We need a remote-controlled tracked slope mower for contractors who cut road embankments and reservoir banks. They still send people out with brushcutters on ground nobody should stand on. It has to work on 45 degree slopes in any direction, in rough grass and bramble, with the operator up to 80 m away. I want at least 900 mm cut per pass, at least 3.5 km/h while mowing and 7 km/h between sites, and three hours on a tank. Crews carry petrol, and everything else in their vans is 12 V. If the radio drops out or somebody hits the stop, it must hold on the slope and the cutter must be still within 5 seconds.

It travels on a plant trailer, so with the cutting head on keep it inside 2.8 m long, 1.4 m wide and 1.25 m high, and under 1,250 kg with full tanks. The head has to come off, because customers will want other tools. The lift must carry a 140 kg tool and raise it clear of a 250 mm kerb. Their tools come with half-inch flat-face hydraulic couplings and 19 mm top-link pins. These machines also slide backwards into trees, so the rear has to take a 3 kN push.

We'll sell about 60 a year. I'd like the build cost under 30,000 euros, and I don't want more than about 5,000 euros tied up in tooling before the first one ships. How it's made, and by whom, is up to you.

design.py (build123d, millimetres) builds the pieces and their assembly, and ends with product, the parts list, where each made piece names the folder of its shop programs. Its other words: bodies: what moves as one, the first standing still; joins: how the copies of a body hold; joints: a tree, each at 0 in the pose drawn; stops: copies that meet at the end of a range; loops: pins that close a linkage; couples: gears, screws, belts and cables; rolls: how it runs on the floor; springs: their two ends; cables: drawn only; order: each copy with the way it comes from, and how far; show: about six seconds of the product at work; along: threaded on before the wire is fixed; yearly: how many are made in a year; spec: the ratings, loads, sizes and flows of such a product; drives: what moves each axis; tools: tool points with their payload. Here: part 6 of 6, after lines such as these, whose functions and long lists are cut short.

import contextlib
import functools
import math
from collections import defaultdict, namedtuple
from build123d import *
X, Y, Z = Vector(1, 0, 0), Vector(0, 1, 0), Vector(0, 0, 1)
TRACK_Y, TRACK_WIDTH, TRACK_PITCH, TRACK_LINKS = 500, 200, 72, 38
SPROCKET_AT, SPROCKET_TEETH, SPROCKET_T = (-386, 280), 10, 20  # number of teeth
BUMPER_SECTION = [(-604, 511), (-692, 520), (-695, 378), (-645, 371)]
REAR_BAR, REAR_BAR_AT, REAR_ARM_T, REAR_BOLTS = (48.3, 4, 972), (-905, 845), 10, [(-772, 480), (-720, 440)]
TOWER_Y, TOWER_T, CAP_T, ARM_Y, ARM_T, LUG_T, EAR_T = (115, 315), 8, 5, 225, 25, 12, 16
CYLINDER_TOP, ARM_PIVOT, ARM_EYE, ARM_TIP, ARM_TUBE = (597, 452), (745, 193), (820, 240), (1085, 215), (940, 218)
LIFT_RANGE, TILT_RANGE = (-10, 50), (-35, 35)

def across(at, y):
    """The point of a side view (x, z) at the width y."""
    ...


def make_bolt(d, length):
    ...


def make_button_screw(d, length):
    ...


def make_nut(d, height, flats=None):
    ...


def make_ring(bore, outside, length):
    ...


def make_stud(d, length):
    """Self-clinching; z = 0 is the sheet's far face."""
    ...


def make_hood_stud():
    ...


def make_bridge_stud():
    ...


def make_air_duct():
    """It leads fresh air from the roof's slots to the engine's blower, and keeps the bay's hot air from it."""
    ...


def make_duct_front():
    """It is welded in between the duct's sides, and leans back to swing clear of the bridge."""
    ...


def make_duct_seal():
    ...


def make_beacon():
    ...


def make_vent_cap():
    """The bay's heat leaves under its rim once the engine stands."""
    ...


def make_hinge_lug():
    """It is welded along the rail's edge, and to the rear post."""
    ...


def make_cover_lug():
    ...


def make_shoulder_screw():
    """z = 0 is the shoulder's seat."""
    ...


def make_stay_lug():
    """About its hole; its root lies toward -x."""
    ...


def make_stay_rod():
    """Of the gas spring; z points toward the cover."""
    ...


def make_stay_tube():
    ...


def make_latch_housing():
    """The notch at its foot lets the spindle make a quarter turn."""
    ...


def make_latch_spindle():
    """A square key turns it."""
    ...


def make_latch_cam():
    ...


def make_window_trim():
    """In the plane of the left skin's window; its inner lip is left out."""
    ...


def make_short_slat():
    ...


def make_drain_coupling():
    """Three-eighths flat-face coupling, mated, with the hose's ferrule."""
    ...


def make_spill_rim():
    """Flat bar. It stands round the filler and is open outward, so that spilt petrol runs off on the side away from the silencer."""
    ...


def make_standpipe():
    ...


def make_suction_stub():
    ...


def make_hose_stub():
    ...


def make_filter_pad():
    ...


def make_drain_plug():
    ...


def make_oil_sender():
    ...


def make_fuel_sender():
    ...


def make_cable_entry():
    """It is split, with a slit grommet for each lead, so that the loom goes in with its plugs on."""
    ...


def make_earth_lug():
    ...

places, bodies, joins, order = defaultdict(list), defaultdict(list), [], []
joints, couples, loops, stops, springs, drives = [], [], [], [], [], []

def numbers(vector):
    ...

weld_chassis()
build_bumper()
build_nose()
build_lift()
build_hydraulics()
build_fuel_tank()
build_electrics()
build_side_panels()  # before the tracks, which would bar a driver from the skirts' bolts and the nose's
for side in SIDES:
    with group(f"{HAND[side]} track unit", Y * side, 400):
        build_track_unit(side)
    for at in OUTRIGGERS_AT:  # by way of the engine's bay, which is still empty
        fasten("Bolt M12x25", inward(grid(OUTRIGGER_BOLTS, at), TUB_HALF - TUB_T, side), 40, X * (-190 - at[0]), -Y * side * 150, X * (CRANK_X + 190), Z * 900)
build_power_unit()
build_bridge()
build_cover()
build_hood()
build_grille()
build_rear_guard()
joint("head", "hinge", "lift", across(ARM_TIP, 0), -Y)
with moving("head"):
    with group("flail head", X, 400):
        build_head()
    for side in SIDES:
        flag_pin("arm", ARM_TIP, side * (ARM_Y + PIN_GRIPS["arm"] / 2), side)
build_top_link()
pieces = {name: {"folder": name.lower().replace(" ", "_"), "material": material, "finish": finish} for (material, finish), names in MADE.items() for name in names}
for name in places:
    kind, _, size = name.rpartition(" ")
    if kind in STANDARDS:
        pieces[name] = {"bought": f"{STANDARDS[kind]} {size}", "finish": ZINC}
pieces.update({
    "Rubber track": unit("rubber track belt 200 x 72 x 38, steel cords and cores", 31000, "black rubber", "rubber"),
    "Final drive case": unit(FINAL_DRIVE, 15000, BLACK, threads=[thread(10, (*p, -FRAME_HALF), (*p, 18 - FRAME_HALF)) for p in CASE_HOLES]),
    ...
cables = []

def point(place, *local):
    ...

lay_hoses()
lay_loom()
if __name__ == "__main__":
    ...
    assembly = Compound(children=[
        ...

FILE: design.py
        *[place * make_bolt(8, 30) for place in places["Bolt M8x30"]],  # Bolt M8x30
        *[place * make_drain_coupling() for place in places["Drain coupling"]],  # Drain coupling
        *[place * make_nut(16, 6, 22) for place in places["Drain coupling nut"]],  # Drain coupling nut
        *[place * make_short_slat() for place in places["Short slat"]],  # Short slat
        *[place * make_spill_rim() for place in places["Spill rim"]],  # Spill rim
        *[place * make_standpipe() for place in places["Standpipe"]],  # Standpipe
        *[place * make_suction_stub() for place in places["Suction stub"]],  # Suction stub
        *[place * make_hose_stub() for place in places["Hose stub"]],  # Hose stub
        *[place * make_filter_pad() for place in places["Filter pad"]],  # Filter pad
        *[place * make_drain_plug() for place in places["Drain plug"]],  # Drain plug
        *[place * make_oil_sender() for place in places["Oil sender"]],  # Oil sender
        *[place * make_fuel_sender() for place in places["Fuel sender"]],  # Fuel sender
        *[place * make_ring(6.4, 12, 1.6) for place in places["Washer M6"]],  # Washer M6
        *[place * make_hood_stud() for place in places["Hood stud"]],  # Hood stud
        *[place * make_bridge_stud() for place in places["Bridge stud"]],  # Bridge stud
        *[place * make_air_duct() for place in places["Air duct"]],  # Air duct
        *[place * make_duct_seal() for place in places["Duct seal"]],  # Duct seal
        *[place * make_beacon() for place in places["Beacon"]],  # Beacon
        *[place * make_vent_cap() for place in places["Vent cap"]],  # Vent cap
        *[place * make_nut(60, 8, 72) for place in places["Vent nut"]],  # Vent nut
        *[place * make_hinge_lug() for place in places["Hinge lug"]],  # Hinge lug
        *[place * make_cover_lug() for place in places["Cover lug"]],  # Cover lug
        *[place * make_shoulder_screw() for place in places["Shoulder screw"]],  # Shoulder screw
        *[place * make_stay_lug() for place in places["Stay lug"]],  # Stay lug
        *[place * make_stay_rod() for place in places["Stay rod"]],  # Stay rod
        *[place * make_stay_tube() for place in places["Stay tube"]],  # Stay tube
        *[place * make_latch_housing() for place in places["Latch housing"]],  # Latch housing
        *[place * make_latch_spindle() for place in places["Latch spindle"]],  # Latch spindle
        *[place * make_latch_cam() for place in places["Latch cam"]],  # Latch cam
        *[place * make_window_trim() for place in places["Window trim"]],  # Window trim
        *[place * make_cable_entry() for place in places["Cable entry"]],  # Cable entry
        *[place * make_button_screw(4, 25) for place in places["Button screw M4x25"]],  # Button screw M4x25
        *[place * make_stud(8, 16) for place in places["Earth stud"]],  # Earth stud
        *[place * make_earth_lug() for place in places["Earth lug"]],  # Earth lug
        *[place * make_duct_front() for place in places["Duct front"]],  # Duct front
    ])

product = {
    "name": "Antolini radio-controlled tracked slope mower",
    "yearly": 60,
    "pieces": pieces,
    "bodies": dict(bodies),
    "joins": joins,
    "joints": joints,
    "loops": loops,
    "couples": couples,
    "stops": stops,
    "springs": springs,
    "drives": drives,
    "tools": [{"on": "Lift arm-1", "at": numbers(across(ARM_TIP, 0)), "payload_kg": 140}],
    "rolls": {"along": [1, 0, 0], "wheels": [["gauge roller", "Gauge tube-1"]]},
    "cables": cables,
    "order": order,
    "show": [
        {"move": {"lift": 40, "engine": 720}, "seconds": 1.2},
        {"move": {"tilt": -30, "engine": 1080}, "seconds": 0.6},
        {"move": {"lift": 0, "tilt": 0, "rotor motor": 720, "engine": 1800}, "seconds": 1.2},
        {"move": {"roll": TRACK_PITCH * SPROCKET_TEETH * 1.5, "right track": 540, "left track": 540, "rotor motor": 4320, "engine": 5040}, "seconds": 3, "steady": True},
    ],
    "spec": {
        "grams": 1131000,
        "volts": 12,
        "size": [None, None, 1100],  # 1070 and the aerial
        "loads": [{"on": "Lift arm-1", "newtons": 1400, "way": [0, 0, -1], "at": numbers(across(ARM_TIP, -ARM_Y))},
                  {"on": "Bumper beam-1", "newtons": 3000, "way": [1, 0, 0], "at": numbers(across(BUMPER_SECTION[1], 0))},
                  {"on": "Rear guard bar-1", "newtons": 3000, "way": [1, 0, 0], "at": numbers(across(REAR_BAR_AT, 0) - X * (REAR_BAR[0] / 2))}],
        "work": [{"drive": "lift", "by": "fluid", "out": "lift", "travel": LIFT_RANGE[1] - LIFT_RANGE[0], "newtons": 1400 * round(math.dist(ARM_PIVOT, ARM_TIP)), "rated": 1430000}],
        "flows": [{"of": "petrol", "bar": 0.05, "bore": 4, "in": numbers(places["Filler neck"][1].position), "out": numbers(point(places["Fuel pickup"][0], 0, 0, 26))}],
    },
}
